**Kick-off: table tennis serving robot**

Clubs and keen home players want to train alone without picking up balls. We will build a serving robot that fits on the end of a table, collects the returns and serves them again. It is a mid-priced product, at 3,000 a year. Processes and suppliers are open.

**Table and balls**
- The table is 1,525 mm wide and 1,370 mm from end line to net. Its top is 12 to 30 mm thick, or up to 65 mm with a frame rail.
- Balls measure 40 to 40.6 mm and weigh 2.7 g. The robot holds 250.

**Play**
- 30 to 80 balls a minute.
- Up to 13 m/s with 80 turns a second of spin: topspin, backspin, both sidespins and the four even mixes between them. It must also throw fast balls with little spin.
- Launch from 15° down to 35° up.
- Reach both sidelines from 500 mm beyond the net to the far end line.
- Any aim to any other between two balls, at the highest rate.
- Drills are chosen on a phone.

**Returns**
- Catch level returns over the table's full width, up to 400 mm above it.
- Stop balls from rolling off the sides along 1.1 m from the robot's end line. Leave the table's own net brackets free.

**Room, mass, power**
- At most 500 mm behind the end line and 1.9 m across.
- 9 kg.
- 24 V and 120 W from a mains adapter.
- Indoors, 5 to 35 °C.

**Handling loads**
- 100 N down on the end furthest from the table.
- 15 N toward the player on the outermost upper point.
- 20 N down on the outer corner of whatever gathers the balls.

**Use**
- Everything that spreads wider than the body comes off without tools, for storage.
- A user with a screwdriver can clear a jammed ball.

**Design reasoning**

**What the table asks of the aim**

I put the turning axis 305 mm behind the end line. The sidelines 500 mm beyond the net then need atan(762.5 / 2,175) = 19.3°, so yaw gets ±22°. Pitch runs from -20° to +40°.

At 80 balls a minute there is 0.75 s between shots. Full sweeps of 44° in yaw, 60° in pitch and 135° in roll at 67, 91 and 205°/s each take 0.66 s. That leaves 0.09 s for starting and stopping.

**Two wheels that roll together**

One wheel against a fixed pad is cheapest, but the ball then rolls along the pad. At 13 m/s it always spins at 13 / (π × 0.04) = 103 turns a second, so a fast flat ball is impossible. Three wheels give every spin without a roll axis, but three 40 W motors would use the whole 120 W.

I take two wheels on a head that rolls about the shot. Exchanging their speeds reverses the spin, so 135° of roll covers all eight spins.

The wheels are 55 mm across with a gap of 37.5 mm, which squeezes a 40 mm ball by 2.5 mm. For 13 m/s with 80 turns a second the fast rim needs 13 + π × 0.04 × 80 = 23 m/s, or 8,000 rpm. A 450 rpm/V outrunner idles at 10,800 rpm on 24 V. The tyres are soft silicone, 10 mm thick, moulded over turned aluminium hubs.

**Balls come up through the joints**

A store above the head would feed by gravity, but returns arrive at table height and would have to be lifted into it. A hose beside the head would have to follow three axes. So the hopper sits low behind the table, and a feed wheel pushes the queue up a riser through hollow yaw, pitch and roll joints.

The rubber star has four pockets, so 22.5 rpm gives 90 balls a minute. The gear motor's 0.7 N m at a radius of 42 mm pushes with 17 N. The riser's bore is 42.5 mm. Two springy fingers at the roll barrel's mouth hold the next ball back when the head aims down.

**One hollow joint, used twice**

Yaw and roll share bearings, housing, pinion and a 95:19 gear. The ball's bore is 43.2 mm at the circlip. A 45 mm bearing would need a groove 42.5 mm across, which is inside that bore, so the bearing is the 50 × 65 × 7.

The spindle and barrel are acetal. From 20 to 5 °C a 50 mm journal shrinks by 15 × 98·10⁻⁶ × 50 = 0.07 mm more than the steel ring, so it gets 0.09 mm of interference.

- **Yaw:** an estimated 2.1 kg at 100 mm is 0.021 kg m². Reaching 67°/s in 0.09 s takes 0.27 N m. Half the stepper's 0.26 N m, times five, gives about 0.6.
- **Roll:** 0.5 kg at about 46 mm needs some 0.04 N m to start, and the joint gives 0.4.

**Pitch gets a screw**

The head weighs an estimated 1.3 kg. With its centre 100 mm out it pulls with 1.3 N m, and starting it adds about 0.4. The 5:1 gear would give only 0.6.

A stepper with a Tr8 × 4 screw, swinging in a cradle, pushes on a lever of 49 mm with the head down and 38 mm with it fully up. At the short lever, half the motor's torque and 35% screw efficiency give 2.3 N m. The stroke of 48 mm in 0.66 s means about 1,100 rpm. By estimate the screw also holds the head without power. Two collars on it stop the nut 1° beyond each end.

**Hanging on the table's edge**

An extruded aluminium clamp carries the robot, with two hand screws 50 mm in from the edge. They close to 6 mm and open to 76.

With 100 N at 422 mm, and about 107 N of robot and balls at 215 mm, the moment is 65 N m. The pad's rear edge lies 4 mm in, so the shoes take about 66 / 0.046 = 1,430 N. At the lower jaw's root, 124 mm wide and 7.5 mm thick, that gives 6 × 1,430 × 45 / (124 × 7.5²) = 55 MPa before tightening force. That is about a quarter of what 6061-T6 bears.

Steel posts, an aluminium channel and four pillars carry the load on to hopper and head.

**Troughs and net that come off**

Two troughs fall 3° toward the hopper. Five rods of 12.7 × 0.7 mm S355 tube plug into sockets and carry the mesh.

- **15 N at a net corner:** the lever to the socket's mouth is 960 mm, so 14.4 N m / 75 mm³ = 192 MPa.
- **20 N at a trough's corner:** 20 × 759 / 75 = 202 MPa in the rim rod, with no help counted from the trough.

Both stay below 355 MPa, though the net's corner gives by several centimetres. Five thumb screws and the side nets' six screw clips free troughs, rods and net.

**Processes at 3,000 a year**

- **Covers, hopper, ducts, gears:** injection moulded. The shells split at the middle, so that each half leaves a two-plate mould.
- **Troughs:** vacuum formed. Each is over 700 mm long, and an injection mould of that size would not pay.
- **Brackets and frames:** laser cut and bent. Stamping dies would not pay, so flanges and bend reliefs replace drawn shapes.
- **Bearing seats and journals:** machined after moulding, where the fit matters.
- **Nets:** cut flat and sewn.

Motors, bearings, sensors, knobs, clips and fasteners are bought.

**Wires across three axes**

No aiming axis turns more than 135°, so slack bends do and slip rings are unnecessary. A 20-way plug pair in the column and the pitch motor's own plug on the main board let the head come off. Each wheel motor has its own plug.

The main board hangs under the chassis with a radio controller, and a window in the metal leaves room for its aerial. A brake chopper takes the energy that slowing wheels return.

**Building and servicing**

Chassis, yaw joint, riser and feeder go together first, then posts, board and hopper. The head is built aside, lowered between its bearings and pinned with two sleeves from outside. Covers, troughs and net follow. The bezel levers off to reach the tyres.

**Check against the brief**

- **Table, 12 to 30 mm, 65 with rail:** met by the clamp, 6 to 76, and by the side nets' clips, 9 to 67. Plain spring clips grip only up to 30, which is 35 short where a rail lies flush with the table's sides, so each clip has a small hand screw. Clip and screw are nylon; whether they keep their grip is to be tested.
- **Balls to 40.6 mm:** met; the tightest free bore is 41.9.
- **250 balls:** they fill about 14 litres. The hopper takes about 8 and the troughs the rest; met by volume, feeding from full to be tested.
- **30 to 80 a minute:** met, up to 90 by speed.
- **13 m/s with 80 turns:** met by wheel speed; slip and recovery between shots to be tested. Fast balls with little spin need both rims at 13 m/s, or 4,500 rpm: met likewise.
- **Eight spins:** met. Finer blends in two sectors of 45° are out of reach.
- **Launch angles:** met, -20° to +40°, though at full yaw a ball at +40° would brush the net's front edge.
- **Sidelines:** met from 212 mm beyond the net. Gear play of 0.2 mm at a radius of 47.5 shifts the shot by about 13 mm at the far end line.
- **Re-aiming in 0.75 s:** to be tested. By calculation the sweeps with their starts and stops fill the whole 0.75 s, and the wheels must change speed in that time too. Nothing is left for the throw itself. Only roll needs its full sweep for the brief's aims, so it must start quicker, for which it has 0.4 N m against 0.04.
- **Phone control:** to be tested.
- **Returns to 400 mm:** met by the net, whose top at the back is 465 mm up. Balls that hit the head may spring back on to the table; to be tested.
- **Sides over 1.1 m:** long and high enough for rolling balls, but whether the limp mesh stays taut between clips 628 mm apart is to be tested. The side net runs on to 1,315 mm, which is 55 short of the table's net. Brackets that reach no further than that stay free; common ones have to be measured. The last part is only 20 to 45 mm high, so flying balls pass over it.
- **Room:** met, 447 mm behind the end line and 1,652 across.
- **9 kg:** missed. The estimate is 10.2 kg. At least 1.2 kg must come out, plus what the stop button adds, first from the troughs' sheet and the steel posts; how much these can give up has to be worked out against the handling loads.
- **120 W:** the wheels may take 80 and leave 40 for the rest; to be tested.
- **5 to 35 °C:** to be tested. At nominal size the journals keep only 0.02 mm of interference at 5 °C, so tolerances and creep matter; so does the board's heat.
- **100 N:** the clamp's jaw bears the load alone, at 55 MPa. What tightening adds has to be worked out from the hand torque on the knobs; posts and chassis to be load tested.
- **15 N and 20 N:** the rods hold; sockets and welds to be tested.
- **Tool-free removal:** met.
- **Jams:** met with a screwdriver at the duct's mouth, but slow. Four screws free the base shell, then a thumb screw frees the hatch. Missed in the bends, where a stuck ball needs a flexible rod as well. That rod is meant for the robot's box but isn't in the parts list yet. The miss stays open until the bends too can be opened with a screwdriver, or the brief is changed to allow the rod; I have no answer yet.
- **Mid price:** not costed; parts, moulds and assembly have to be priced at 3,000 a year.

Three more weak spots remain. The power switch is the only stop. It sits at the back, far from a finger or hair caught at the outlet, so a quick stop there is missed. A stop button within reach of the outlet must cut all drives. Its place, where returning balls can't press it, its lead and a contact for the full 5 A have to be worked out; how long the wheels then run on has to be tested. The joints have shields but no seals, so their life in a dusty hall is to be tested. A kerb narrows the slot under the raised neck, but whether it keeps every ball out is to be tested.

I release the robot only once the mass is down to 9 kg, the stop button is in, jams in the bends are settled, and the sums and tests still open here are passed. The model has none of these three changes yet.

design.py (build123d, millimetres) builds the pieces and their assembly, and ends with product, the parts list, where each made piece names the folder of its shop programs. Its other words: bodies: what moves as one, the first standing still; joins: how the copies of a body hold; joints: a tree, each at 0 in the pose drawn; stops: copies that meet at the end of a range; loops: pins that close a linkage; couples: gears, screws, belts and cables; cables: drawn only; order: each copy with the way it comes from, and how far; show: about six seconds of the product at work; stands: false if it is held, hung or bolted down; mounted: what a wall, door or bench holds; carries: the load of its use; yearly: how many are made in a year; spec: the ratings, loads, sizes and flows of such a product; drives: what moves each axis; tools: tool points with their payload; unit: two parts of one bought reducer or screw; harnesses: wires and cables with their ends, holds and runs, cut to length. Part 1 of 4:

FILE: design.py
"""Table-end table tennis serving robot with two throwing wheels, three aiming axes and a recycling net."""

import math
from functools import cache

from build123d import *


# Table and ball. The end line lies on y = 0; heights count from the base shell's underside.
TABLE_Z, TABLE_T, TABLE_HALF, TABLE_NET = 260, 25, 762.5, 1370
BALL_D = 40

# Axes
STAND_Y = 305  # yaw axis behind the end line
YAW_SEAT_Z = 306  # face of the yaw motor
PITCH_Z = 436
ROLL_UP = 76  # roll axis above the pitch axis
ROLL_SEAT = 85  # face of the roll motor ahead of the pitch axis
YAW_POSE, PITCH_POSE = -12, 6
YAW_RANGE, PITCH_RANGE, ROLL_RANGE = (-22, 22), (-20, 40), (0, 135)

# Stock, walls and holes
WALL, TUB_WALL = 2.5, 2.2
LIP = 2  # overlap at the seam of two half shells
ALU_T, YOKE_T, POST_T, BOARD_T, MESH_T = 2.28, 3.04, 1.9, 1.6, 0.5
CLEAR_M3, CLEAR_M4, CLEAR_M5 = 3.4, 4.5, 5.5
PILOT_SMALL = 2.3  # for tapping screws 2.9
CLINCH_M3, CLINCH_M4, CLINCH_M8 = 4.2, 5.4, 10.5  # holes for self-clinching nuts and standoffs
CLINCH_BITE = 0.2  # of the M8 nut's knurl in the clamp's jaw
PRESS, BARB, BARB_HOLE = 0.2, 0.45, 4  # interference of a moulding; the barbs that lock it, and their holes
TIE_SLOT = (6, 3)
PRY_W, PRY_GAP = 6, 1.2  # notches for a blade, where a cover is levered off

# Head: an egg on a slanting neck. Pairs are (ahead of, above) the pitch axis.
HEAD_R, HEAD_MID, HEAD_FRONT = 90, 138, 196
BROW_R, FLANK_R, NAPE_R = 88, 260, 72  # the three arcs of the egg
FACE_R = 64
NECK_R, NECK_HALF, NECK_EDGE, NECK_LEAN, NECK_L = 55, 58, 20, 50, 85
NECK_GAP = {1: (-162, -38, 45), -1: (-162, -3, 48)}  # opening of each half: angles from, to, and its width
SHELL_SCREWS = [(22, 46), (66, 84)]

# Pedestal and deck
BOWL_R, BOWL_FOOT_R, BOWL_FOOT_Z, BOWL_KNEE_Z, BOWL_EDGE, SEAM_Z = 101, 30, 300, 342, 40, 366
COLUMN_HALF, COLUMN_FRONT, COLUMN_BACK, COLUMN_EDGE, COLUMN_Z = 46, -86, 50, 28, 204
WINDOW_W, WINDOW_H, WINDOW_Z, WINDOW_T = 20, 58, 264, 1
VENT_Z = 338
COVER_SCREWS = [(-30, 222), (30, 222), (30, 248)]  # (y, z)
DECK_TOP, DECK_RIM, DECK_EDGE, DECK_GAP = 398, 394, 33, (-54, 44)
DECK_CLEAR = 1.5  # running gap over the bowl's rim
KERB_Z, KERB_HALF, KERB_END = 402, 48, 6  # top, half length and end radius of the kerb in front of the neck
EAR_R, EAR_IN, EAR_OUT, EAR_EDGE = 30, 59.5, 91, 10
EAR_SCREWS = [402, 419]  # heights
DECK_DOWELS, DOWEL_D = [(-18, 426), (18, 426)], 4  # (y, z); they set the deck level on the yoke
CAP_W, CAP_H, CAP_Z, CAP_SINK = 28, 56, 421, 3
WELL_D = 8  # screw wells, at their floor

# Hollow joint, the same for yaw and roll; z = 0 is the motor's face
RING_BORE, RING_OD, RING_W = 50, 65, 7  # bearing 6810
JOURNAL_D, SEAT_D = RING_BORE + 0.09, RING_OD - 0.08
HOUSING_OD, HOUSING_LOW, HOUSING_TOP, HOUSING_PITCH = 71, -20, ALU_T + 3, 60
SPINDLE_END, GEAR_Z, GEAR_W, BOSS_Z, BOSS_PITCH = -25, 10, 8, 27, 47
GROOVE_D, GROOVE_W = 47, 2.15  # DIN 471, 50 x 2
THROAT_D, NOSE_OD = 42, 47.6
MODULE, PINION_TEETH, GEAR_TEETH, BACKLASH, PINION_HUB = 1, 19, 95, 0.2, 4
CENTRES = MODULE * (PINION_TEETH + GEAR_TEETH) / 2
OVERRUN = 10  # degrees of teeth beyond the range; roll stops where they end
YAW_STOP, PITCH_STOP = 2, 1  # degrees from the range to the stops
SENSOR_R, SENSOR_SIZE, SENSOR_PITCH = 41, (19, 8, 3), 13
MAGNET_D, MAGNET_H, RING_MAGNET_D, MAGNET_SINK = 6, 3, 8, 2.2
NEMA17, NEMA14 = (42.3, 31, 24), (35, 26, 22)  # side, hole pitch, shaft length
STEPPER_L, STEPPER_PILOT, STEPPER_SHAFT = 34, 22, 5

# Pitch joint and its screw
PIVOT_BORE, PIVOT_OD, PIVOT_W, PIVOT_FLANGE = 6, 13, 5, 1  # bearing F686
ARM_X, SPACER_D, SPACER_L = 48, 7.1, 10  # inner faces of the pitch frame's arms; the standoffs clinched in them
PIVOT_GAP = 2.3  # room at each side as the head is lowered between its bearings
PIVOT_X = ARM_X + SPACER_L + PIVOT_GAP  # inner face of a bearing
YOKE_X, YOKE_Z = PIVOT_X + PIVOT_W - PIVOT_FLANGE - YOKE_T, YAW_SEAT_Z + BOSS_Z
SCREW_X, CRADLE_AT, NUT_AT = -36, (44, -52), (49, 6)
SCREW_D, SCREW_LEAD, SCREW_L = 8, 4, 120
STOP_D, STOP_W = 16, 8  # shaft collar DIN 705 A 8
CRADLE_DROP, SIDE_PLAY, TRUNNION_D = 8.5, 0.5, 4
CRADLE_HALF, CARRIER_HALF = YOKE_X + SCREW_X - SIDE_PLAY, ARM_X + SCREW_X - SIDE_PLAY
CARRIER_W, CARRIER_H, NUT_PITCH, NUT_FLANGE, NUT_L = 22.225, 9.525, 16, 3.5, 15
PITCH_HOME = (33, -95)  # radius and angle of the sensor
PITCH_MAGNET = PITCH_HOME[1] + PITCH_RANGE[0]  # they meet at the lower end of the range

# Ball duct
DUCT_D, DUCT_BEND, DUCT_LUG, LUG_T = 42.5, 55, 30, 3
ELBOW_LEAN, MITRE, MOUTH_FLARE = 10, 16, 2.5
ELBOW_STRAIGHT = (ROLL_UP - DUCT_BEND * (1 - math.sin(math.radians(ELBOW_LEAN)))) / math.cos(math.radians(ELBOW_LEAN))
ELBOW_STANDOFF = 40
THROAT_TOP = PITCH_Z - 18

# Rolling head; z = 0 is the roll motor's face
WHEEL_D, WHEEL_W, WHEEL_Z, TYRE_T, NIP_GAP = 55, 14, 61, 10, 37.5
WHEEL_Y, HUB_D = (WHEEL_D + NIP_GAP) / 2, WHEEL_D - 2 * TYRE_T
HUB_CUP, HUB_FLOOR, HUB_BOSS, HUB_L, WHEEL_SHAFT, SET_SCREW_Z = 28, 11, 14, 22, 4, 18
WEB_X, FRAME_FRONT, BARREL_END, MOTOR_PITCH, MOTOR_BASE = 35, 91, 43, 19, 25.6
CATCH_ROOT, CATCH_TIP, CATCH_GAP, CATCH_W, CATCH_T = 17, 47.5, 36.6, 6, 1.3  # fingers that hold the next ball back
NIP_Z = WHEEL_Z - 5  # a ball that has left the fingers for the tyres
LINER_OD, LINER_BORE, LINER_BACK, LINER_FLANGE = 52, 46, 82, 2.2
LAMP_Z = FRAME_FRONT + ALU_T + LINER_FLANGE
LAMP_BOARD_R, LAMP_SOCKET_X, BEAM_D = 58, 48, 2.5
FACE_FLOOR, FACE_RIM, FACE_CROWN, BEZEL_TOP, BEZEL_R = 108, 110.5, 113, 115.5, 35.5
FACE_SCREW_R = 31
LENS_W, LENS_L, LENS_Y, LENS_FLANGE = 12, 22, 49.5, 1.3

# Frame under the table's level
CHASSIS_Z, CHASSIS_HALF, CHASSIS_DEEP, CHASSIS_L = 92, 66, 26, 402
MID_Y, POST_Y = 215, 8  # middle of the hopper; outer face of the front post
POST_BOLTS, POST_BOLT_Z = [26, 76], 76
TAB_SCREW = (40, 21)
CLAMP_BOLTS = [(x, z) for x in (-56, 56) for z in (180, 228, 243)]  # close to the front post's flanges
PILLAR, BRACE_SCREWS_Z = 9.525, [103, 141]
RISER_LUGS_Z = [190, 266]
BOARD_W, BOARD_L, BOARD_Y, BOARD_DROP = 86, 180, 272, 12
BOARD_HOLES = [(x, y) for x in (-38, 38) for y in (-85, 0, 85)]
PANEL_Z, SWITCH_X, JACK_X, KEY_X, SPEAKER_Z = 77, 6, 38, -34, 115
BASE_RIM, BASE_W, BASE_L = 198, 216, 346
BASE_SCREWS = [(52, 100), (-52, 218), (52, 370), (-52, 370)]

# Clamp: its upper jaw lies on the table
JAW_W, JAW_NOSE, JAW_L, JAW_EDGE, JAW_PAD = 124, 100, 66, 40, 2
CLAMP_T, JAW_TIP_T, JAW_SEAT_T = POST_Y, 4, 6  # the web, which bears on the table's edge; the jaws thin toward their tips
JAW_OPEN, KNOB_X, KNOB_Y, KNOB_STUD, CLAMP_NUT_H = 94, 50, -50, 90, 5.5
JAW_TOP, JAW_LOW = TABLE_Z + JAW_PAD, TABLE_Z + JAW_PAD - JAW_OPEN  # inner faces of the jaws
SHOE_D, SHOE_H, SHOE_NECK, SHOE_PLATE, SHOE_GRIP = 25, 10, 14, 4, 8
KNOB_OPEN = JAW_OPEN - JAW_PAD - TABLE_T - SHOE_H
KNOB_TRAVEL = (KNOB_OPEN + JAW_SEAT_T + SHOE_GRIP - KNOB_STUD, KNOB_OPEN - CLAMP_NUT_H)  # it closes to 6 and opens to 76, over a top with its apron

# Feeder
FEED_R, FEED_Y, POCKETS, TRACK_W, STAR_R, STAR_T, STAR_Z, STAR_SQUARE = 42, 130, 4, 43, 57, 8, 20, 20
FEED_FLOOR = CHASSIS_Z + WALL
WELL_R = FEED_R + TRACK_W / 2
STAR_NOSE, STAR_HEEL = 9, 2  # radii of a lobe's pushing and trailing corner
FINGER_X, FINGER_H, RAMP_ANGLE = FEED_R - TRACK_W / 2 - 0.2, STAR_Z - 1.5, 20
RISER_MOUTH, HATCH_END, HATCH_SCREW = 205, 249, (48, 216)
DUCT_Z = FEED_FLOOR + DUCT_D / 2
BOWL_EARS, BOWL_EAR_R = [-20, 100, 260], 72
GEARBOX_OFF, GEARBOX_RING, FEED_SHAFT = 7, 31, 6
DRIVER, DRIVER_Z, DRIVER_BORE_L, DRIVER_SCREW_Z = 15.875, 1.8, 15, 10
SPRING_POST, SPRING_Z, SPRING_HEADING, SPRING_L = (74, 26), TRACK_W + 1, 215, 54  # the leg over the track
SPRING_WIRE, SPRING_R, SPRING_PITCH, SPRING_COILS, SPRING_PRELOAD = 1.2, 4.5, 1.3, 5, 15

# Hopper and trough wings
HOPPER_W, HOPPER_L, HOPPER_EDGE, HOPPER_RIM = 268, 372, 12, 18
SHOULDER_Z, FUNNEL_Z, SILL_Z, SILL = 192, 140, 202, (52, 384)
WING_ROOT, WING_TIP, WING_LIP, WING_FRONT = 136, 795, 20, 6
WING_FLOOR, WING_FALL = 204, 3  # underside at the root; degrees
WING_T, WING_EDGE, WING_SPOUT, WING_TAB = 2.25, 10, 128, 96  # wall as formed; the spout ends inside the hopper, the rear tab on its rim
WING_SCREW, INSERT_D, INSERT_L = (108, 20), 5, 8

# Net: the corners of its right half, on the rods' centre lines
ROD_D, ROD_WALL, ROD_BEND, ROD_HOLE = 12.7, 0.7, 36, 4.2
SOCKET_D, SOCKET_WALL, SOCKET_BORE, SOCKET_L, SOCKET_PIN = 15.875, 1.6, 12.9, 60, 12
ROD_Y = 2 * MID_Y - POST_Y + SOCKET_D / 2
RIDGE, NAPE, MAST_FOOT = Vector(0, 0, 840), Vector(0, ROD_Y, 725), Vector(0, ROD_Y, 188)
PEAK, SPAR_FOOT = Vector(818, 0, 767), Vector(16, ROD_Y, 137)
CORNER = SPAR_FOOT + (Vector(PEAK.X, ROD_Y, PEAK.Z) - SPAR_FOOT) * ((NAPE.Z - SPAR_FOOT.Z) / (PEAK.Z - SPAR_FOOT.Z))  # seen from behind, a spar is straight
SLEEVE_D, CAP_L = ROD_D + 2 * MESH_T, 13
CLIP_T, CLIP_W, CLIP_FOOT = 0.8, 12, 14  # the P-clips that hang a wing on its rim rod
RIM_Z = TABLE_Z + WING_T + CLIP_T + SLEEVE_D / 2
RIM_TIP, RIM_KNEE, RIM_SOCKET_Z = Vector(786, 315, RIM_Z), Vector(36, ROD_Y, RIM_Z), 172
RIM_FOOT = Vector(RIM_KNEE.X, ROD_Y, RIM_SOCKET_Z + SOCKET_PIN + 2)  # it stands on the socket's screw
RIM_BOLTS = [240, 720]  # from the knee
BIB_Z, BIB_X, TUCK_X, TUCK_Z = 315, 220, 116, 235  # the bib's upper edge, its lower corners, and its tongue in the hopper
SIDE_END, SIDE_HEM = TABLE_NET - 55, 240  # a side net ends short of the bracket of the table's own net
SIDE_SAG = [(60, 705), (430, 535), (720, 385), (1050, 300), (SIDE_END, 280)]  # its upper edge: ahead of the end line, height
SIDE_CLIPS = [45, (SIDE_END + 30) / 2, SIDE_END - 15]
MESH_PITCH, MESH_EYE = 28, 24.5
CURTAIN_Y, CURTAIN_X, CURTAIN_Z = 135, (228, 760), 290

UP = (Align.CENTER, Align.CENTER, Align.MIN)
DOWN = (Align.CENTER, Align.CENTER, Align.MAX)
X, Y, Z = Vector(1, 0, 0), Vector(0, 1, 0), Vector(0, 0, 1)
SIDES = (1, -1)  # right, left
CUT = Mode.SUBTRACT


# ---------------------------------------------------------------- shared features


def tan(degrees):
    return math.tan(math.radians(degrees))


def polar(radius, degrees, centre=(0, 0)):
    return centre[0] + radius * math.cos(math.radians(degrees)), centre[1] + radius * math.sin(math.radians(degrees))


def square(pitch, centre=(0, 0)):
    return [(centre[0] + i * pitch / 2, centre[1] + j * pitch / 2) for i in SIDES for j in SIDES]


def outline(*corners):
    """A polygon; a third number rounds that corner."""
    face = Face(Wire.make_polygon([(c[0], c[1], 0) for c in corners]))
    for x, y, radius in (c for c in corners if len(c) == 3):
        face = face.fillet_2d(radius, [face.vertices().sort_by_distance((x, y, 0))[0]])
    return face


def symmetric(*corners):
    """The outline whose right half is given."""
    return outline(*corners, *[(-c[0], *c[1:]) for c in reversed(corners) if c[0]])


def turned(*corners):
    """A body of revolution about z, from (radius, height) corners."""
    return Solid.revolve(Plane.XZ * outline(*corners), 360, Axis.Z)


def discs(d, places):
    return [Face(Wire.make_circle(d / 2, Plane((x, y, 0)))) for x, y in places]


def peg(at, way, d, length, draft=1):
    """A pin that is d across at its start and narrows by its draft."""
    plane = Plane(at, z_dir=way)
    return Solid.make_cone(d / 2, d / 2 - length * tan(draft), length, plane) if draft else Solid.make_cylinder(d / 2, length, plane)


def pilot(at, way, d, depth):
    """A cored hole for a tapping screw, d across at half its depth."""
    return peg(at, way, d + depth * tan(0.55), depth, 0.55)


def bend(corner, one, other, length, t):
    """A square bend in sheet, inner radius t: the middle of its sharp outer corner, and the outward normals of its flanges."""
    along = one.cross(other)
    plane = Plane(Vector(corner) - (one + other) * 2 * t - along * length / 2, one, along)
    return Solid.make_cylinder(2 * t, length, plane, 90) - Solid.make_cylinder(t, length, plane)


def profile(x):
    """The side view at x: ahead, up."""
    return Plane((x, 0, 0), -Y, -X)


def beyond(x, side):
    """All that lies to that side of x."""
    return Solid.make_box(300, 600, 2400, Plane((x if side > 0 else x - 300, -300, -1200)))


def other_half(skin, side):
    """What a half shell loses at the seam: the right one keeps an inner lip, the left one gets its rebate."""
    if side > 0:
        return [beyond(-LIP, -1), beyond(0, -1) - skin(WALL / 2 + 0.1)]
    return [beyond(0, 1), skin(WALL / 2 - 0.05) - beyond(-LIP - 0.2, -1)]


def well(at, side, grow=0.0, length=40):
    """A screw well that opens along x; at is where its floor bears. grow = 2 gives the outside of its wall."""
    return peg(Vector(at) + X * side * (2 - grow), X * side, WELL_D + 1.6 * grow, length, -1)


def barbs(radius, z, slope=0):
    """Two ramps that stand inward from a bore, on x. They snap into holes whose middles lie at z, and let go again if their backs slope."""
    back = z + 1.55
    crest = back - BARB * tan(slope)
    with BuildPart() as ramps:
        with BuildSketch(Plane.XZ):
            add(outline((radius + 0.2, z - 0.6), (radius + 0.2, back + 0.2 * tan(slope)), (radius - BARB, crest), (radius - BARB, min(z + 1, crest - 0.2))))
            mirror(about=Plane.YZ)
        extrude(amount=1, both=True)
    return ramps.part


def d_bore(d):
    """A motor shaft's section, with a flat 0.5 deep toward +y."""
    return discs(d, [(0, 0)])[0] - Face.make_rect(d, d, Plane((0, d - 0.5, 0)))


def tooth_gap(teeth):
    """The gap between two involute teeth of 20 degrees, on +x."""
    pitch = MODULE * teeth / 2
    base, root, tip = pitch * math.cos(math.radians(20)), pitch - 1.25 * MODULE, pitch + 1.1 * MODULE
    involute = lambda r: math.tan(math.acos(base / r)) - math.acos(base / r)
    half = lambda r: math.degrees((math.pi * MODULE + BACKLASH) / (4 * pitch) + involute(max(r, base)) - involute(pitch))
    with BuildSketch() as gap:
        with BuildLine():
            for s in SIDES:
                ThreePointArc(*[polar(r, s * half(r)) for r in (max(root, base), pitch, tip)])
                if root < base:
                    Line(polar(root, s * half(root)), polar(base, s * half(base)))
            Line(polar(root, half(root)), polar(root, -half(root)))
            Polyline(polar(tip, half(tip)), (tip + 1, 0), polar(tip, -half(tip)))
        make_face()
    return gap.sketch


# ---------------------------------------------------------------- clamp and frame


def clamp_section():
    """The extrusion, in (y, z)."""
    under, seat = JAW_LOW - JAW_SEAT_T, KNOB_Y + 10
    upper = [(0, JAW_TOP, JAW_PAD), (-JAW_L, JAW_TOP, 0.5), (-JAW_L, JAW_TOP + JAW_TIP_T, 2), (CLAMP_T, JAW_TOP + CLAMP_T, 6)]
    return outline(*upper, (CLAMP_T, JAW_LOW - CLAMP_T, 6), (seat, under), (-JAW_L, under, 1), (-JAW_L, JAW_LOW, 1), (0, JAW_LOW, 5))


def jaw_plan(inset, back):
    """The upper jaw from above, as far as y = back."""
    flare = (JAW_W - JAW_NOSE) / 2 / (JAW_L - 2 * JAW_PAD)
    return symmetric((JAW_NOSE / 2 - inset + flare * (JAW_L + back - inset), back), (JAW_NOSE / 2 - inset, inset - JAW_L, JAW_EDGE - inset))


def make_clamp():
    with BuildPart() as clamp:
        with BuildSketch(Plane.YZ):
            add(clamp_section())
        extrude(amount=JAW_W / 2, both=True)
        with BuildSketch(Plane.XY.offset(TABLE_Z)):
            Rectangle(2 * JAW_W, 2 * JAW_L, align=(Align.CENTER, Align.MAX))
            add(jaw_plan(0, CLAMP_T), mode=CUT)
        extrude(amount=2 * CLAMP_T, mode=CUT)
        add([peg((x, 0, z), Y, 5, CLAMP_T, 0) for x, z in CLAMP_BOLTS], mode=CUT)
        add([peg((s * KNOB_X, KNOB_Y, JAW_LOW), -Z, CLINCH_M8, CLAMP_T, 0) for s in SIDES], mode=CUT)
    return clamp.part


def make_jaw_pad():
    with BuildPart() as pad:
        with BuildSketch():
            add(jaw_plan(2, -2 * JAW_PAD))
        extrude(amount=JAW_PAD)
    return pad.part


def make_clamp_shoe():
    with BuildPart() as shoe:
        Cylinder(SHOE_D / 2, SHOE_PLATE, align=UP)
        Cylinder(SHOE_NECK / 2, SHOE_H, align=UP)
        chamfer(shoe.edges().group_by(Axis.Z)[-1], 0.5)
        Hole(4)
    return shoe.part


def post():
    """A channel that stands at the end of the chassis, with a tab for the hopper's rim."""
    t, low, top = POST_T, CHASSIS_Z - CHASSIS_DEEP, TABLE_Z - TUB_WALL
    half, root, neck = CHASSIS_HALF + t, POST_Y + 2 * t, top - 2 * t
    tab, toe = TAB_SCREW[0] + 12, POST_BOLTS[1] + 9
    with BuildPart() as channel:
        with BuildSketch(Plane.XZ.offset(-POST_Y - t)):
            add(symmetric((half - 2 * t, low), (half - 2 * t, neck - 4), (tab, neck - 4), (tab, neck)))
        extrude(amount=t)
        with BuildSketch(Plane.YZ.offset(CHASSIS_HALF), Plane.YZ.offset(-half)):
            add(outline((root, low), (toe, low, 3), (toe, CHASSIS_Z - 2, 3), (50, CHASSIS_Z - 2, 8), (42, JAW_LOW - CLAMP_T, 20), (26, SHOULDER_Z, 20), (26, neck - 4, 3), (root, neck - 4)))
            add(discs(CLEAR_M4, [(y, POST_BOLT_Z) for y in POST_BOLTS]), mode=CUT)
        extrude(amount=t)
        with BuildSketch(Plane.XY.offset(top - t)):
            add(symmetric((tab, root), (tab, TAB_SCREW[1] + 7, 3)))
            add(discs(CLINCH_M4, [(s * TAB_SCREW[0], TAB_SCREW[1]) for s in SIDES]), mode=CUT)
        extrude(amount=t)
        add(bend((0, POST_Y, top), -Y, Z, 2 * tab, t))
        add([bend((s * half, POST_Y, (low + neck - 4) / 2), -Y, X * s, neck - 4 - low, t) for s in SIDES])
    return channel.part


def make_front_post():
    with BuildPart() as front:
        add(post())
        with BuildSketch(Plane.XZ.offset(-POST_Y - POST_T)):
            add(discs(CLEAR_M5, CLAMP_BOLTS))
            add(symmetric((38, CHASSIS_Z - 8, 10), (38, JAW_LOW - 20, 10)))  # window, where the flanges are deep
        extrude(amount=POST_T, mode=CUT)
    return front.part


def make_rear_post():
    """Built facing as the front post does, and fitted turned round."""
    with BuildPart() as rear:
        add(post())
        with BuildSketch(Plane.XZ.offset(-POST_Y - POST_T)):
            add(discs(CLINCH_M4, [(pin.X, pin.Z) for pin in SOCKET_PINS]))
            add(discs(12.2, [(-JACK_X, PANEL_Z), (-KEY_X, PANEL_Z)]))  # M12 barrel socket and key
            with Locations((-SWITCH_X, PANEL_Z)):
                Rectangle(19.2, 13)  # rocker switch 21 x 15
            add(discs(3.5, [polar(r, 360 * k / n, (0, SPEAKER_Z)) for r, n in ((0, 1), (7, 6), (14, 12)) for k in range(n)]))
        extrude(amount=POST_T, mode=CUT)
    return rear.part


GEARBOX_HOLES = [polar(GEARBOX_RING / 2, a, (0, -GEARBOX_OFF)) for a in (30, 150, 270)]
BOWL_HOLES = [polar(BOWL_EAR_R, a) for a in BOWL_EARS]
CABLE_WAY = (46, 246)  # windows in the chassis that the plugs pass


def make_chassis():
    t, flat = ALU_T, CHASSIS_HALF - 2 * ALU_T
    front, back, low = MID_Y - CHASSIS_L / 2, MID_Y + CHASSIS_L / 2, CHASSIS_Z - CHASSIS_DEEP
    with BuildPart() as chassis:
        with BuildSketch(Plane.XY.offset(CHASSIS_Z - t)):
            add(symmetric((flat, front), (flat, back)))
            add(discs(CLEAR_M4, square(HOUSING_PITCH, (0, STAND_Y))) + discs(CLINCH_M3, BASE_SCREWS) + discs(CLINCH_M4, [HATCH_SCREW]), mode=CUT)
            with Locations((-FEED_R, FEED_Y)):
                add(discs(12.3, [(0, 0)]) + discs(CLEAR_M3, GEARBOX_HOLES) + discs(CLINCH_M3, BOWL_HOLES), mode=CUT)
            with Locations((0, BOARD_Y)):
                add(discs(CLINCH_M3, BOARD_HOLES), mode=CUT)
            with Locations(*[(s * CABLE_WAY[0], CABLE_WAY[1]) for s in SIDES]):
                RectangleRounded(22, 36, 6, mode=CUT)
            with Locations((0, back - 26), (0, front + 28)):
                RectangleRounded(76, 32, 8, mode=CUT)
            with Locations((20, FEED_Y + 10)):
                RectangleRounded(50, 50, 8, mode=CUT)  # keeps metal away from the aerial
        extrude(amount=t)
        with BuildSketch(Plane.YZ.offset(CHASSIS_HALF - t), Plane.YZ.offset(-CHASSIS_HALF)):
            add(outline((front, CHASSIS_Z - 2 * t), (front, low, 3), (back, low, 3), (back, CHASSIS_Z - 2 * t)))
            add(discs(CLINCH_M4, [(MID_Y + s * (y - MID_Y), POST_BOLT_Z) for y in POST_BOLTS for s in SIDES]), mode=CUT)
        extrude(amount=t)
        add([bend((s * CHASSIS_HALF, MID_Y, CHASSIS_Z), Z, X * s, CHASSIS_L, t) for s in SIDES])
    return chassis.part


PILLAR_L, PILLAR_TAP = YAW_SEAT_Z - CHASSIS_Z, 13
PILLAR_HOLES = [(z - CHASSIS_Z, CLEAR_M3) for z in RISER_LUGS_Z] + [(z - CHASSIS_Z, 3) for z in BRACE_SCREWS_Z + sorted({z for _, z in COVER_SCREWS})]


def make_pillar():
    with BuildPart() as pillar:
        Box(PILLAR, PILLAR, PILLAR_L, align=UP)
        with Locations((0, 0, 0), (0, 0, PILLAR_L)):
            Cylinder(2, 2 * PILLAR_TAP, mode=CUT)
        for z, d in PILLAR_HOLES:
            add(peg((-PILLAR, 0, z), X, d, 2 * PILLAR, 0), mode=CUT)
    return pillar.part


BRACE_SCREWS = [(s * HOUSING_PITCH / 2, z) for s in SIDES for z in BRACE_SCREWS_Z]


def make_column_brace():
    """A channel round the feet of the four pillars that keeps them from racking."""
    t, face = ALU_T, (HOUSING_PITCH + PILLAR) / 2
    low, high = BRACE_SCREWS_Z[0] - 5, BRACE_SCREWS_Z[1] + 5
    window = discs(28, [(0, (low + high) / 2)])
    with BuildPart() as brace:
        with BuildSketch(Plane.YZ.offset(face), Plane.YZ.offset(-face - t)):
            add(outline((-face, low, 3), (face, low), (face, high), (-face, high, 3)))
            add(discs(CLEAR_M3, BRACE_SCREWS) + window, mode=CUT)
        with BuildSketch(Plane.XZ.offset(-face - 2 * t)):
            add(symmetric((face - t, low), (face - t, high)))
            add(window, mode=CUT)
        extrude(amount=t)
        add([bend((s * (face + t), face + 2 * t, (low + high) / 2), Y, X * s, high - low, t) for s in SIDES])
    return brace.part


# ---------------------------------------------------------------- hopper, base shell and trough wings


def tub_rim(width, length, radius, z, depth):
    return Pos(0, MID_Y, z) * symmetric(*[(width / 2 - depth, s * (length / 2 - depth), radius - depth) for s in (-1, 1)]).outer_wire()


def column_plan(depth):
    """The column's section, depth under its skin. Front and back lean a degree for the mould."""
    half, lean = COLUMN_HALF - depth, COLUMN_HALF * tan(1)
    front, back, edge = COLUMN_FRONT + depth, COLUMN_BACK - depth, COLUMN_EDGE - depth
    return symmetric((0, front), (half, front + lean, edge), (half, back - lean, edge), (0, back))


@cache
def hopper_skin(depth):
    """Upright walls, then a funnel to the feed well."""
    centre = (-FEED_R, FEED_Y)
    corners = [edge @ 0 for edge in tub_rim(HOPPER_W - 4, HOPPER_L - 4, 3 * HOPPER_EDGE, 0, 0).order_edges()]
    turns = sorted(math.degrees(math.atan2(p.Y - centre[1], p.X - centre[0])) for p in corners)
    arcs = [[polar(WELL_R + TUB_WALL - depth, a, centre) for a in (start, (start + end) / 2, end)] for start, end in zip(turns, [*turns[1:], turns[0] + 360])]
    mouth = Pos(0, 0, FUNNEL_Z + 0.8 * depth) * Wire([Edge.make_three_point_arc(*arc) for arc in arcs])
    shoulder = tub_rim(HOPPER_W - 4, HOPPER_L - 4, HOPPER_EDGE, SHOULDER_Z + 0.8 * depth, depth)
    return Solid.make_loft([mouth, shoulder, tub_rim(HOPPER_W, HOPPER_L, HOPPER_EDGE, TABLE_Z - 0.5 + depth, depth)], ruled=True)


def plinth(depth):
    """The collar that rises from the funnel to the pedestal."""
    with BuildPart() as collar:
        with BuildSketch(Plane((0, STAND_Y, FUNNEL_Z - depth))):
            add(column_plan(depth - 1.2))
        extrude(amount=COLUMN_Z - 0.3 - FUNNEL_Z + 2 * depth, taper=1)
    return collar.part


def hopper_sills():
    with BuildPart() as sills:
        with BuildSketch(Plane.YZ.offset(HOPPER_W / 2), Plane.YZ.offset(-HOPPER_W / 2)):
            add(outline((SILL[0] - 2, TABLE_Z + 3), (SILL[0], SILL_Z, 4), (SILL[1], SILL_Z, 4), (SILL[1] + 2, TABLE_Z + 3)))
        extrude(amount=6, both=True)
    return sills.part


def make_hopper():
    bosses = [(s * WING_SCREW[0], WING_SCREW[1]) for s in SIDES]
    with BuildPart() as hopper:
        add(hopper_skin(0))
        with BuildSketch(Plane((0, MID_Y, TABLE_Z - TUB_WALL))):
            RectangleRounded(HOPPER_W + 2, HOPPER_L + 2 * HOPPER_RIM, 4)
            add(discs(CLEAR_M4, [(i * TAB_SCREW[0], j * (MID_Y - TAB_SCREW[1])) for i in SIDES for j in SIDES]), mode=CUT)
        extrude(amount=TUB_WALL)
        add(hopper_skin(TUB_WALL) - plinth(0), mode=CUT)
        add([plinth(TUB_WALL), hopper_sills()], mode=CUT)
        add(peg((-FEED_R, FEED_Y, FUNNEL_Z - 1), Z, 2 * WELL_R - 1, 5, 0), mode=CUT)
        add([peg((x, y, TABLE_Z - 1), -Z, 2 * INSERT_D, INSERT_L) for x, y in bosses])
        add([pilot((x, y, TABLE_Z), -Z, INSERT_D - 0.05, INSERT_L + 1) for x, y in bosses], mode=CUT)
    return hopper.part


@cache
def base_skin(depth):
    rims = [(BASE_W - 16, BASE_L - 16, 22, depth, 0.45 * depth), (BASE_W, BASE_L, 30, 8 + 0.45 * depth, depth), (HOPPER_W + 2.5, HOPPER_L + 2.5, HOPPER_EDGE + 3, BASE_RIM + 0.1 * depth, depth)]
    return Solid.make_loft([tub_rim(*rim) for rim in rims], ruled=True)


def base_notches():
    """Where the posts and the chassis pass the base shell's ends."""
    with BuildPart() as notches:
        with BuildSketch(*[Plane.XZ.offset(s * HOPPER_L / 2 - MID_Y) for s in SIDES]):
            add(symmetric((CHASSIS_HALF + 6, CHASSIS_Z - CHASSIS_DEEP - 2, 3), (CHASSIS_HALF + 9, BASE_RIM + 3)))
        extrude(amount=14, both=True)
    return notches.part


def base_legs(depth):
    top = CHASSIS_Z - ALU_T - depth
    return [peg((x, y, top), -Z, 12.5 - 2 * depth, top - 1 + 2 * depth, -1.5) for x, y in BASE_SCREWS]


def make_base_shell():
    """Covers feeder and board."""
    with BuildPart() as shell:
        add(base_skin(0))
        add([base_skin(2), base_notches()], mode=CUT)
        add(base_legs(0))
        add(base_legs(2), mode=CUT)
        add([peg((x, y, CHASSIS_Z), -Z, CLEAR_M3, 6, 0) for x, y in BASE_SCREWS], mode=CUT)
        with BuildSketch(Plane((0, BOARD_Y, 0))):
            with GridLocations(0, 12, 1, 10):
                SlotOverall(60, 4)  # air for the drivers
        extrude(amount=3, mode=CUT)
    return shell.part


RIM_WAY = (RIM_TIP - RIM_KNEE).normalized()
RIM_BACK = Z.cross(RIM_WAY)
RIM_CLIPS = [RIM_KNEE + RIM_WAY * far for far in RIM_BOLTS]
RIM_HOLES = [clip + RIM_BACK * CLIP_FOOT for clip in RIM_CLIPS]
WING_HOLES = [WING_SCREW, *[(p.X, p.Y) for p in RIM_HOLES]]


def rim_y(x):
    """The rim rod's line, which the wing's rear edge follows."""
    return RIM_KNEE.Y + (x - RIM_KNEE.X) * RIM_WAY.Y / RIM_WAY.X


TRAY_WALLS = [  # a point of the rim, the way that the wall faces, and its lean; the last three lead the balls into the spout and close it for forming
    ((WING_ROOT, WING_FRONT), -Y, 40), ((WING_TIP - 12, 0), X, 25), ((WING_ROOT, rim_y(WING_ROOT) - 8), RIM_BACK, 25),
    ((WING_ROOT, SILL[0] + 4), -X - Y, 10), ((WING_ROOT, SILL[1] - 4), Y - X, 10), ((WING_SPOUT - 20, 0), -X, 10),
]


@cache
def wing_skin(depth):
    """All that lies above the right wing's sheet, from depth over its underside; the floor falls toward the hopper."""
    rim, floor = TABLE_Z + depth, Plane((WING_ROOT, 0, WING_FLOOR), z_dir=Z.rotate(Axis.Y, -WING_FALL))
    sheet = outline((0, -3 * WING_LIP), (WING_TIP + 2 * WING_LIP, -3 * WING_LIP), (WING_TIP + 2 * WING_LIP, ROD_Y + WING_LIP), (0, ROD_Y + WING_LIP))
    with BuildPart() as skin:
        extrude(Pos(0, 0, rim) * sheet, rim - SHOULDER_Z, -Z)
        split(bisect_by=floor.offset(depth))
        for point, way, lean in TRAY_WALLS:
            split(bisect_by=Plane((*point, TABLE_Z), z_dir=Z * tan(lean) - way.normalized()).offset(depth))
        fillet([edge for edge in skin.edges() if edge.center().Z < rim - 1], WING_EDGE - depth)
        mouth = skin.faces().sort_by(Axis.Z)[-1]
        extrude(Pos(0, 0, rim) * sheet, WING_LIP, Z)
        fillet([edge for edge in skin.edges() if mouth.distance_to(edge @ 0.5) < 0.01], WING_T + depth)
    return skin.part


def wing_plan():
    """The line that the router trims."""
    inner, front, back, flange = JAW_W / 2 + 1, MID_Y - HOPPER_L / 2, MID_Y + HOPPER_L / 2, CLIP_FOOT + 8
    knee = RIM_KNEE.X + (back + HOPPER_RIM - flange - RIM_KNEE.Y) * RIM_WAY.X / RIM_WAY.Y
    outer = [(inner, -WING_LIP, 4), (WING_TIP - 20, -WING_LIP, 8), (WING_TIP, 12, 8), (WING_TIP, rim_y(WING_TIP) + flange, 10), (knee, back + HOPPER_RIM, 50)]
    return outline(*outer, (WING_TAB, back + HOPPER_RIM, 4), (WING_TAB, back, 4), (WING_SPOUT, back, 9), (WING_SPOUT, front, 9), (inner, front, 4))


@cache
def make_right_wing():
    """It lies on the table and the hopper and hangs on its rim rod; with one thumb screw out, both lift off together."""
    with BuildPart() as wing:
        extrude(Pos(0, 0, SHOULDER_Z) * wing_plan(), TABLE_Z + 2 * WING_T - SHOULDER_Z, Z)
        add(wing_skin(0), mode=Mode.INTERSECT)
        add(wing_skin(WING_T), mode=CUT)
        add([peg((x, y, TABLE_Z), Z, CLEAR_M4, WING_T, 0) for x, y in WING_HOLES], mode=CUT)
    return wing.part


def make_left_wing():
    with BuildPart() as wing:
        mirror(make_right_wing(), Plane.YZ)
    return wing.part


# ---------------------------------------------------------------- feeder and ball duct


def feed_plan(grow):
    """The well and its tangent channel, about the feed axis."""
    with BuildSketch() as plan:
        Circle(WELL_R + grow)
        with Locations((FEED_R - 0.1, 0)):
            Rectangle(TRACK_W - 0.4 + 2 * grow, RISER_MOUTH - FEED_Y + 3 - 1.4 * grow, align=(Align.CENTER, Align.MIN))
    return plan.sketch


def feed_ramp(depth):
    """Rises behind the finger, and lifts the balls out of the star when it runs backward."""
    slope = Plane((FINGER_X - 2, 0, FINGER_H - 0.5), z_dir=Z.rotate(Axis.Y, -RAMP_ANGLE)).offset(-depth)
    with BuildPart() as ramp:
        with BuildSketch(Plane.XY.offset(-WALL)):
            Circle(WELL_R + 2 - depth)
            Circle(FINGER_X + 0.5 + depth, mode=CUT)
            with Locations((FINGER_X - 0.6 - 0.7 * depth, 10 + depth)):
                Rectangle(2 * WELL_R, WELL_R, align=(Align.MAX, Align.MIN), mode=Mode.INTERSECT)
        extrude(amount=STAR_Z + WALL, taper=0.6)
        split(bisect_by=slope, keep=Keep.BOTTOM)
    return ramp.part


TAIL_REACH = WELL_R + WALL + SPRING_R + 0.2  # the spring's tail is tangent to its coil and to the well's wall
TAIL_HEADING = 270 + math.degrees(math.atan2(SPRING_POST[1], SPRING_POST[0]) - math.acos(TAIL_REACH / math.hypot(*SPRING_POST)))
SPRING_TAIL = math.sqrt(math.hypot(*SPRING_POST) ** 2 - TAIL_REACH**2) + 4
SPRING_WRAP = 360 * SPRING_COILS + TAIL_HEADING - SPRING_HEADING + 180
SPRING_H = SPRING_PITCH * SPRING_WRAP / 360
SPRING_SEAT, SPRING_TOP = SPRING_Z - SPRING_H - SPRING_WIRE / 2 - 0.2, SPRING_Z + SPRING_WIRE / 2 + 0.2


def spring_tower(depth):
    """Stands against the channel's wall and carries the spring."""
    wall = FEED_R + TRACK_W / 2 + 0.4
    with BuildPart() as tower:
        with BuildSketch(Plane((wall + depth, SPRING_POST[1] - 3, -WALL))):
            RectangleRounded(SPRING_POST[0] + 8 - wall - 2 * depth, 22 - 2 * depth, 0.8, align=(Align.MIN, Align.CENTER))
        extrude(amount=SPRING_SEAT + WALL - depth, taper=0.6)
    return tower.part


def make_feed_bowl():
    stop = polar(7, SPRING_HEADING, polar(SPRING_R + SPRING_WIRE / 2 + 1.7, SPRING_HEADING + 90, SPRING_POST))
    with BuildPart() as bowl:
        with BuildSketch(Plane.XY.offset(-WALL)):
            add(feed_plan(WALL))
            for angle in BOWL_EARS:
                with Locations(polar(BOWL_EAR_R - 4, angle)):
                    SlotOverall(20, 12, rotation=angle)
            add(discs(34, [(0, 0)]) + discs(6.4, GEARBOX_HOLES) + discs(CLEAR_M3, BOWL_HOLES), mode=CUT)
        extrude(amount=WALL)
        extrude(feed_plan(WALL), TRACK_W, taper=0.6)
        extrude(feed_plan(0), TRACK_W, taper=-0.6, mode=CUT)
        with BuildSketch():  # the finger that strips the balls from the star
            add(outline((FINGER_X, 9), (FINGER_X, WELL_R - 2.4), (FINGER_X - 2, WELL_R - 1.8), (FINGER_X - 2, 9.5)))
        extrude(amount=FINGER_H, taper=0.6)
        add([feed_ramp(0), spring_tower(0)])
        add([feed_ramp(WALL), spring_tower(2)], mode=CUT)
        add([peg((*foot, SPRING_SEAT), Z, d, SPRING_TOP - SPRING_SEAT, 0.6) for foot, d in ((SPRING_POST, 7.2), (stop, 3.6))])  # the coil's arbor, and the stop that its leg presses on
        add(pilot((*SPRING_POST, SPRING_TOP), -Z, PILOT_SMALL, 12), mode=CUT)
    return bowl.part


HUB_R, SPIGOT_TOP = FEED_R - TRACK_W / 2 - 1, STAR_Z + STAR_T
DRIVER_TOP = SPIGOT_TOP - 2


def feed_hub_skin(depth):
    with BuildPart() as skin:
        add(peg((0, 0, 1 - depth), Z, 2 * (HUB_R - depth), STAR_Z - 1))
        with BuildSketch(Plane.XY.offset(STAR_Z - depth)):
            RectangleRounded(STAR_SQUARE - 2 * depth, STAR_SQUARE - 2 * depth, 3 - depth)
        extrude(amount=STAR_T, taper=0.6)
    return skin.part


def make_feed_driver():
    """Takes the gear motor's stall torque from the shaft's flat to the hub's square."""
    floor = DRIVER_Z + DRIVER_BORE_L
    with BuildPart() as driver:
        with Locations((0, 0, DRIVER_Z)):
            Box(DRIVER, DRIVER, DRIVER_TOP - DRIVER_Z, align=UP)
        add(turned((0, 0), (FEED_SHAFT / 2, 0), (FEED_SHAFT / 2, floor), (2, floor + 0.6), (2, SPIGOT_TOP), (0, SPIGOT_TOP)), mode=CUT)
        add(peg((0, 0, DRIVER_SCREW_Z), Y, 4, DRIVER, 0), mode=CUT)
    return driver.part


def make_feed_hub():
    with BuildPart() as hub:
        add(feed_hub_skin(0))
        add(feed_hub_skin(2), mode=CUT)
        with BuildSketch(Plane.XY.offset(DRIVER_TOP - STAR_T)):
            Rectangle(DRIVER + 0.35, DRIVER + 0.35)
        extrude(amount=STAR_T, taper=0.6, mode=CUT)
        Hole(CLEAR_M4 / 2)
    return hub.part


def make_feed_star():
    """Each lobe pushes its ball into the channel, at 74 degrees or more to the finger, then holds the queue until the next ball takes over."""
    with BuildPart() as star:
        with BuildSketch() as lobes:
            Circle(STAR_R)
            with PolarLocations(FEED_R, POCKETS):
                Circle(TRACK_W / 2, mode=CUT)
                Rectangle(TRACK_W, TRACK_W / 2, align=Align.MIN, mode=CUT)
            tips = [Vector(v) for v in lobes.vertices() if math.hypot(v.X, v.Y) > STAR_R - 1]
            for tip in tips:
                pushes = math.sin(POCKETS * math.atan2(tip.Y, tip.X)) < 0
                fillet(lobes.vertices().sort_by_distance(tip)[0], STAR_NOSE if pushes else STAR_HEEL)
            RectangleRounded(STAR_SQUARE, STAR_SQUARE, 3, mode=CUT)
        extrude(amount=STAR_T)
    return star.part


CAP_CONE = 18


def make_feed_cap():
    """Holds the star down; its two fins stir the heap."""
    with BuildPart() as cap:
        add(turned((0, 0), (HUB_R + 1, 0), (HUB_R + 0.9, 2), (7.5, CAP_CONE), (0, CAP_CONE)))
        with BuildSketch(Plane.XY.offset(1)):
            with PolarLocations(13.5, 2):
                SlotOverall(13, 2.6)
        extrude(amount=30, taper=0.6)
        add(turned((6.2, 0), (HUB_R - 1.2, 0), (HUB_R - 1.3, 1.4), (7.6, CAP_CONE - 3.2), (6.5, CAP_CONE - 3.2)), mode=CUT)
        add(peg((0, 0, 3), Z, 8.2, CAP_CONE, -1), mode=CUT)
        Hole(CLEAR_M4 / 2)
    return cap.part


def make_anti_jam_spring():
    """A torsion spring. Its leg flicks away a ball that rides on another, and swings right off the track with 3 N if that ball is stuck."""
    coil = Edge.make_helix(SPRING_PITCH, SPRING_H, SPRING_R, lefthand=True).rotate(Axis.X, 180)  # from the leg down to the tail
    with BuildPart() as spring:
        with BuildSketch(Plane(coil @ 0, z_dir=coil % 0)):
            Circle(SPRING_WIRE / 2)
        sweep(path=coil, is_frenet=True)
        for end, length in zip(spring.faces().filter_by(GeomType.PLANE).sort_by(Axis.Z), (SPRING_TAIL, SPRING_L)):
            extrude(end, length, end.normal_at().project_to_plane(Plane.XY).normalized())
    return spring.part


RISER_CENTRE = (-DUCT_BEND, DUCT_Z + DUCT_BEND)
RISER_POSTS = [(s * DUCT_LUG, z) for z in RISER_LUGS_Z for s in SIDES]
RISER_LUGS = [*RISER_POSTS, *[polar(DUCT_BEND + s * DUCT_LUG, -50, RISER_CENTRE) for s in SIDES]]


def riser_duct(d, past=0):
    """From the feed channel round the lower elbow and up the yaw axis."""
    mouth, top = RISER_MOUTH - STAND_Y - past, YAW_SEAT_Z + SPINDLE_END - 0.6 + past
    with BuildPart() as duct:
        with BuildLine(Plane.YZ) as path:
            FilletPolyline((mouth, DUCT_Z), (0, DUCT_Z), (0, top), radius=DUCT_BEND)
        with BuildSketch(Plane((0, mouth, DUCT_Z), Z, Y)):
            Circle(d / 2)
        sweep(path=path.line)
    return duct.part


def riser_lead_in():
    return peg((0, RISER_MOUTH - STAND_Y, DUCT_Z), Y, DUCT_D + 2.4, 5, 15)


def riser_half(side):
    reach = {lug: (HOUSING_PITCH - PILLAR) / 2 if lug in RISER_POSTS else 9 for lug in RISER_LUGS}
    with BuildPart() as half:
        add(riser_duct(DUCT_D + 2 * WALL))
        add([peg((0, y, z), X * side, 16, LUG_T) for y, z in RISER_LUGS])
        if side > 0:
            add([peg((0, y, z), X, 7, reach[y, z]) for y, z in RISER_LUGS])
            split(bisect_by=Plane((0, HATCH_END - STAND_Y, 0), z_dir=Y.rotate(Axis.Z, 1)))  # the hatch takes its place ahead of this
        add([riser_duct(DUCT_D, 1), riser_lead_in(), beyond(0, -side)], mode=CUT)
        add([pilot((reach[y, z], y, z), -X, PILOT_SMALL, reach[y, z]) if side > 0 else peg((0, y, z), -X, 3.1, LUG_T, 0) for y, z in RISER_LUGS], mode=CUT)
    return half.part


def make_right_riser():
    return riser_half(1)


def make_left_riser():
    return riser_half(-1)


def hatch_bore(grow=0.0):
    return peg((0, RISER_MOUTH - STAND_Y, DUCT_Z), Y, DUCT_D + 0.8 + grow, HATCH_END - RISER_MOUTH - 0.2, 0.55)


def make_duct_hatch():
    """The right half of the duct's mouth, where a dented ball sticks. It is reached with the base shell off, and one thumb screw frees it:
    the queue then runs out, and a flexible rod passes from the outlet through both bends."""
    front, screw = Plane.XZ.offset(STAND_Y - RISER_MOUTH), HATCH_SCREW[0]
    with BuildPart() as hatch:
        add(hatch_bore(2 * WALL - 1.2))
        with BuildSketch(front):  # foot
            add(outline((-1, CHASSIS_Z), (screw + 9, CHASSIS_Z), (screw + 9, FEED_FLOOR + 0.03), (-1, FEED_FLOOR + 0.03)))
        extrude(amount=20, dir=Y, taper=0.55)
        with BuildSketch(front):  # rib, which the fingers pull by
            add(outline((1, FEED_FLOOR - 1), (screw - 10, FEED_FLOOR - 1), (screw - 14, DUCT_Z, 5), (1, DUCT_Z)))
        extrude(amount=2, dir=Y)
        add([hatch_bore(), riser_lead_in()], mode=CUT)
        split(bisect_by=Plane(front.origin, z_dir=X.rotate(Axis.Z, -0.55)))
        with BuildSketch(Plane((screw, HATCH_SCREW[1] - STAND_Y, CHASSIS_Z))):
            add(symmetric((CLEAR_M4 / 2 - 0.1, -CLEAR_M4 / 2, 2), (CLEAR_M4 / 2 + 0.1, 12)))
        extrude(amount=2 * WALL, mode=CUT)
    return hatch.part


ELBOW_CENTRE = polar(DUCT_BEND, -ELBOW_LEAN, polar(ELBOW_STRAIGHT, 90 - ELBOW_LEAN))
ELBOW_POSTS = [polar(DUCT_BEND - DUCT_LUG, 160, ELBOW_CENTRE), polar(DUCT_BEND + DUCT_LUG, 102, ELBOW_CENTRE)]
ELBOW_LUG = polar(DUCT_BEND + DUCT_LUG, 170, ELBOW_CENTRE)


def elbow_duct(d, past=0):
    """From a flared mouth on the pitch axis round to the roll axis."""
    mouth = Plane((0, 0, 0), Y, Z).rotated((ELBOW_LEAN, 0, 0))
    with BuildPart() as duct:
        add(Solid.make_cone(d / 2 + MOUTH_FLARE, d / 2, ELBOW_STRAIGHT, mouth))
        with BuildSketch(mouth.offset(ELBOW_STRAIGHT)):
            Circle(d / 2)
        revolve(axis=Axis((0, -ELBOW_CENTRE[0], ELBOW_CENTRE[1]), X), revolution_arc=90 - ELBOW_LEAN + past)
    return duct.part


def elbow_half(side):
    with BuildPart() as half:
        add(elbow_duct(DUCT_D + 2 * WALL))
        add([peg((0, -u, w), X * side, 16, LUG_T) for u, w in (*ELBOW_POSTS, ELBOW_LUG)])
        if side > 0:
            add([peg((0, -u, w), X, 7.4, ARM_X - ELBOW_STANDOFF) for u, w in (*ELBOW_POSTS, ELBOW_LUG)])
        add([elbow_duct(DUCT_D, 1), beyond(0, -side)], mode=CUT)
        with BuildSketch(profile(0)):  # the mouth is mitred both ways, to swing over the throat
            add(symmetric((0, 1), (32, 1 + 32 * tan(MITRE)), (32, -5)), rotation=-ELBOW_LEAN)
        extrude(amount=32, both=True, mode=CUT)
        add([peg((-LUG_T, -u, w), X, 3.2, 20, 0) for u, w in ELBOW_POSTS], mode=CUT)
        add(peg((-LUG_T, -ELBOW_LUG[0], ELBOW_LUG[1]), X, PILOT_SMALL if side > 0 else 3.1, 20, 0), mode=CUT)
    return half.part


def make_right_elbow():
    return elbow_half(1)


def make_left_elbow():
    return elbow_half(-1)


def nose_radius(z):
    return NOSE_OD / 2 - (z - BOSS_Z) * tan(0.55)


COLLAR_GRIP, COLLAR_SNAP, TONGUE_W, TONGUE_TOP = 10, -5, 12, 17.4
THROAT_SNAP = THROAT_TOP - YAW_SEAT_Z + COLLAR_SNAP
COLLAR_SEAT, COLLAR_FOOT = (nose_radius(THROAT_TOP - YAW_SEAT_Z - down) - PRESS / 2 for down in (0, COLLAR_GRIP))


def collar_bore():
    return turned((0, -COLLAR_GRIP), (COLLAR_FOOT, -COLLAR_GRIP), (COLLAR_SEAT, 0), (THROAT_D / 2 + 0.7, 0), (THROAT_D / 2 + 0.1, TONGUE_TOP), (0, TONGUE_TOP))


def collar_notches():
    """The mould reaches the barbs through them."""
    with BuildPart() as notches:
        with BuildSketch(Plane.XY.offset(COLLAR_SNAP + 1.55)), GridLocations(NOSE_OD, 0, 2, 1):
            Rectangle(6, 3)
        extrude(amount=TONGUE_TOP + 5, taper=-1)
    return notches.part


def make_tongue_collar():
    """Snaps on the yaw spindle's mouth (z = 0). Its two tongues end under the pitch axis and lead the balls into the elbow."""
    bore, eaves = THROAT_D / 2, PITCH_Z - THROAT_TOP - 1
    with BuildPart() as cutter:
        with BuildSketch(Plane.YZ):
            add(symmetric((0, eaves), (30, eaves - 30 * tan(MITRE)), (30, TONGUE_TOP + 1)))
        extrude(amount=30, both=True)
        with BuildSketch(Plane.XZ):
            add(symmetric((TONGUE_W / 2 + 1, 0), (TONGUE_W / 2 - 1, TONGUE_TOP - 0.5, 3)))
        extrude(amount=31, both=True, mode=CUT)
    with BuildPart() as collar:
        add(turned((0, -COLLAR_GRIP), (COLLAR_FOOT + 1.5, -COLLAR_GRIP), (COLLAR_SEAT + 1.4, 0), (bore + 2.1, 2), (bore + 1, TONGUE_TOP), (0, TONGUE_TOP)))
        add(collar_bore(), mode=CUT)
        add(barbs(COLLAR_SEAT, COLLAR_SNAP))
        add(collar_notches(), mode=CUT)
        add(cutter.part, mode=CUT)
    return collar.part

# ---------------------------------------------------------------- hollow joints


def make_bearing_housing(stock=0):
    """With stock, as moulded."""
    seat, outer = SEAT_D / 2, HOUSING_OD / 2
    lower, upper = HOUSING_LOW + RING_W, HOUSING_TOP - RING_W
    mouth, floor, lead = seat - stock, seat - 1.5 * stock, 0.5 + stock
    with BuildPart() as housing:
        with BuildSketch(Plane.XY.offset(ALU_T)):
            Circle(outer + 1)
            for angle in (45, -45):
                SlotCenterToCenter(HOUSING_PITCH * math.sqrt(2), 11, rotation=angle)
            add(discs(CLEAR_M4, square(HOUSING_PITCH)), mode=CUT)
        extrude(amount=HOUSING_TOP - ALU_T)
        add(peg((0, 0, ALU_T), -Z, HOUSING_OD, ALU_T - HOUSING_LOW, 0.6))
        seats = [(seat + 0.5, HOUSING_LOW), (mouth, HOUSING_LOW + lead), (floor, lower), (seat - 1.4, lower), (seat - 1.25, upper), (floor, upper), (mouth, HOUSING_TOP - lead), (seat + 0.5, HOUSING_TOP)]
        add(turned((0, HOUSING_LOW), *seats, (0, HOUSING_TOP)), mode=CUT)
    return housing.part


def spindle_bore(top):
    """Narrowest at the barrel's end, and drafted from there both ways."""
    heights = sorted({SPINDLE_END, BARREL_END, top})
    return turned((0, SPINDLE_END), *[(THROAT_D / 2 + abs(z - BARREL_END) * tan(0.55), z) for z in heights], (0, top))


def home_magnet(travel):
    """It faces the sensor at the start of the travel."""
    return Pos(*polar(SENSOR_R - 1, 90 - travel[0]), GEAR_Z + MAGNET_SINK)


def spindle(top, travel, web, stock):
    """A ball tube with a bearing journal and a gear whose teeth end just beyond its travel; with stock, as moulded."""
    journal, groove, tip = JOURNAL_D / 2, HOUSING_LOW - GROOVE_W, MODULE * (GEAR_TEETH / 2 + 1)
    step, home = 360 / GEAR_TEETH, home_magnet(travel)
    gaps = [-90 + k * step for k in range(-round((travel[1] + OVERRUN) / step - 0.5), round((OVERRUN - travel[0]) / step + 0.5))]
    with BuildPart() as part:
        with BuildSketch(Plane.XY.offset(GEAR_Z)):
            add(web)
            add([Rot(0, 0, angle) * tooth_gap(GEAR_TEETH) for angle in gaps], mode=CUT)
        extrude(amount=GEAR_W)
        add(peg((0, 0, GEAR_Z + MAGNET_H), Z, 2 * tip - 8.6, GEAR_W, -1), mode=CUT)
        add([home * turned((0, 0), (5.8, 0), (5.7, 5), (3.2, 5), (3.05, 12), (0, 12))])
        add([home * peg((0, 0, -MAGNET_SINK), Z, RING_MAGNET_D + 0.3, MAGNET_H + MAGNET_SINK), home * pilot((0, 0, 0), Z, PILOT_SMALL, 10.4)], mode=CUT)
        end = [(journal - 0.6, SPINDLE_END), (journal, SPINDLE_END + 0.6), (journal, groove), (GROOVE_D / 2, groove), (GROOVE_D / 2, HOUSING_LOW), (journal, HOUSING_LOW), (journal, HOUSING_TOP)]
        if stock:
            end = [(journal + stock, SPINDLE_END), (journal + stock + 0.29, HOUSING_TOP)]
        shoulder = [(journal + 0.55, HOUSING_TOP), (journal + 0.62, GEAR_Z + 1), (nose_radius(GEAR_Z + 1), GEAR_Z + 1)]
        add([peg((*polar(journal + 0.3, a), GEAR_Z), -Z, 3, GEAR_Z - HOUSING_TOP) for a in range(15, 360, 30)])  # the bearing stops on these ribs
        add(turned((0, SPINDLE_END), *end, *shoulder, (nose_radius(top), top), (0, top)))
        add(spindle_bore(top), mode=CUT)
        add([peg((x, y, GEAR_Z + 1), Z, 7, BOSS_Z - GEAR_Z - 1) for x, y in square(BOSS_PITCH)])
        add([pilot((x, y, BOSS_Z), -Z, PILOT_SMALL, 13) for x, y in square(BOSS_PITCH)], mode=CUT)
    return part.part


def make_yaw_spindle(stock=0):
    spread = YAW_RANGE[1] + OVERRUN + 4
    with BuildSketch() as sector:
        add(symmetric((0, 0), polar(2 * CENTRES, spread - 90)))
        Circle(MODULE * (GEAR_TEETH / 2 + 1), mode=Mode.INTERSECT)
        Circle(38)
        with Locations(polar(SENSOR_R - 4, 90 - YAW_RANGE[0])):
            Circle(9.5)  # lobe for the magnet
    screws = HOUSING_PITCH / math.sqrt(2)
    with BuildPart() as part:
        add(spindle(THROAT_TOP - YAW_SEAT_Z, YAW_RANGE, sector.sketch, stock))
        if not stock:
            add(peg((-NOSE_OD / 2, 0, THROAT_SNAP), X, BARB_HOLE, NOSE_OD, 0), mode=CUT)
        with BuildSketch(Plane.XY.offset(GEAR_Z)):  # this lug stops on the heads of the two front housing screws
            Circle(screws + 2.8)
            Circle(screws - 2.8, mode=CUT)
            end = 45 - YAW_RANGE[1] - YAW_STOP
            add(symmetric((0, 0), polar(2 * screws, end - 90)), mode=Mode.INTERSECT)
            add(discs(7.1, [polar(screws, s * end - 90) for s in SIDES]), mode=CUT)
        extrude(amount=4, dir=-Z, taper=0.6)
    return part.part


def catch_bore():
    """The way between the barrel's fingers."""
    bore = THROAT_D / 2 - 0.05
    return turned((0, CATCH_ROOT - 1), (bore + 0.26, CATCH_ROOT - 1), (bore, BARREL_END), (CATCH_GAP / 2, CATCH_TIP - 0.5), (CATCH_GAP / 2 - 0.1, CATCH_TIP + 2), (0, CATCH_TIP + 2)).rotate(Axis.Z, 90)


def catch_windows():
    with BuildPart() as windows:
        with BuildSketch(Plane.YZ):
            add(symmetric((CATCH_W / 2 + 1.7, CATCH_ROOT), (CATCH_W / 2 + 2.2, CATCH_TIP + 1)))
        extrude(amount=NOSE_OD / 2 + 1, both=True)
    return windows.part
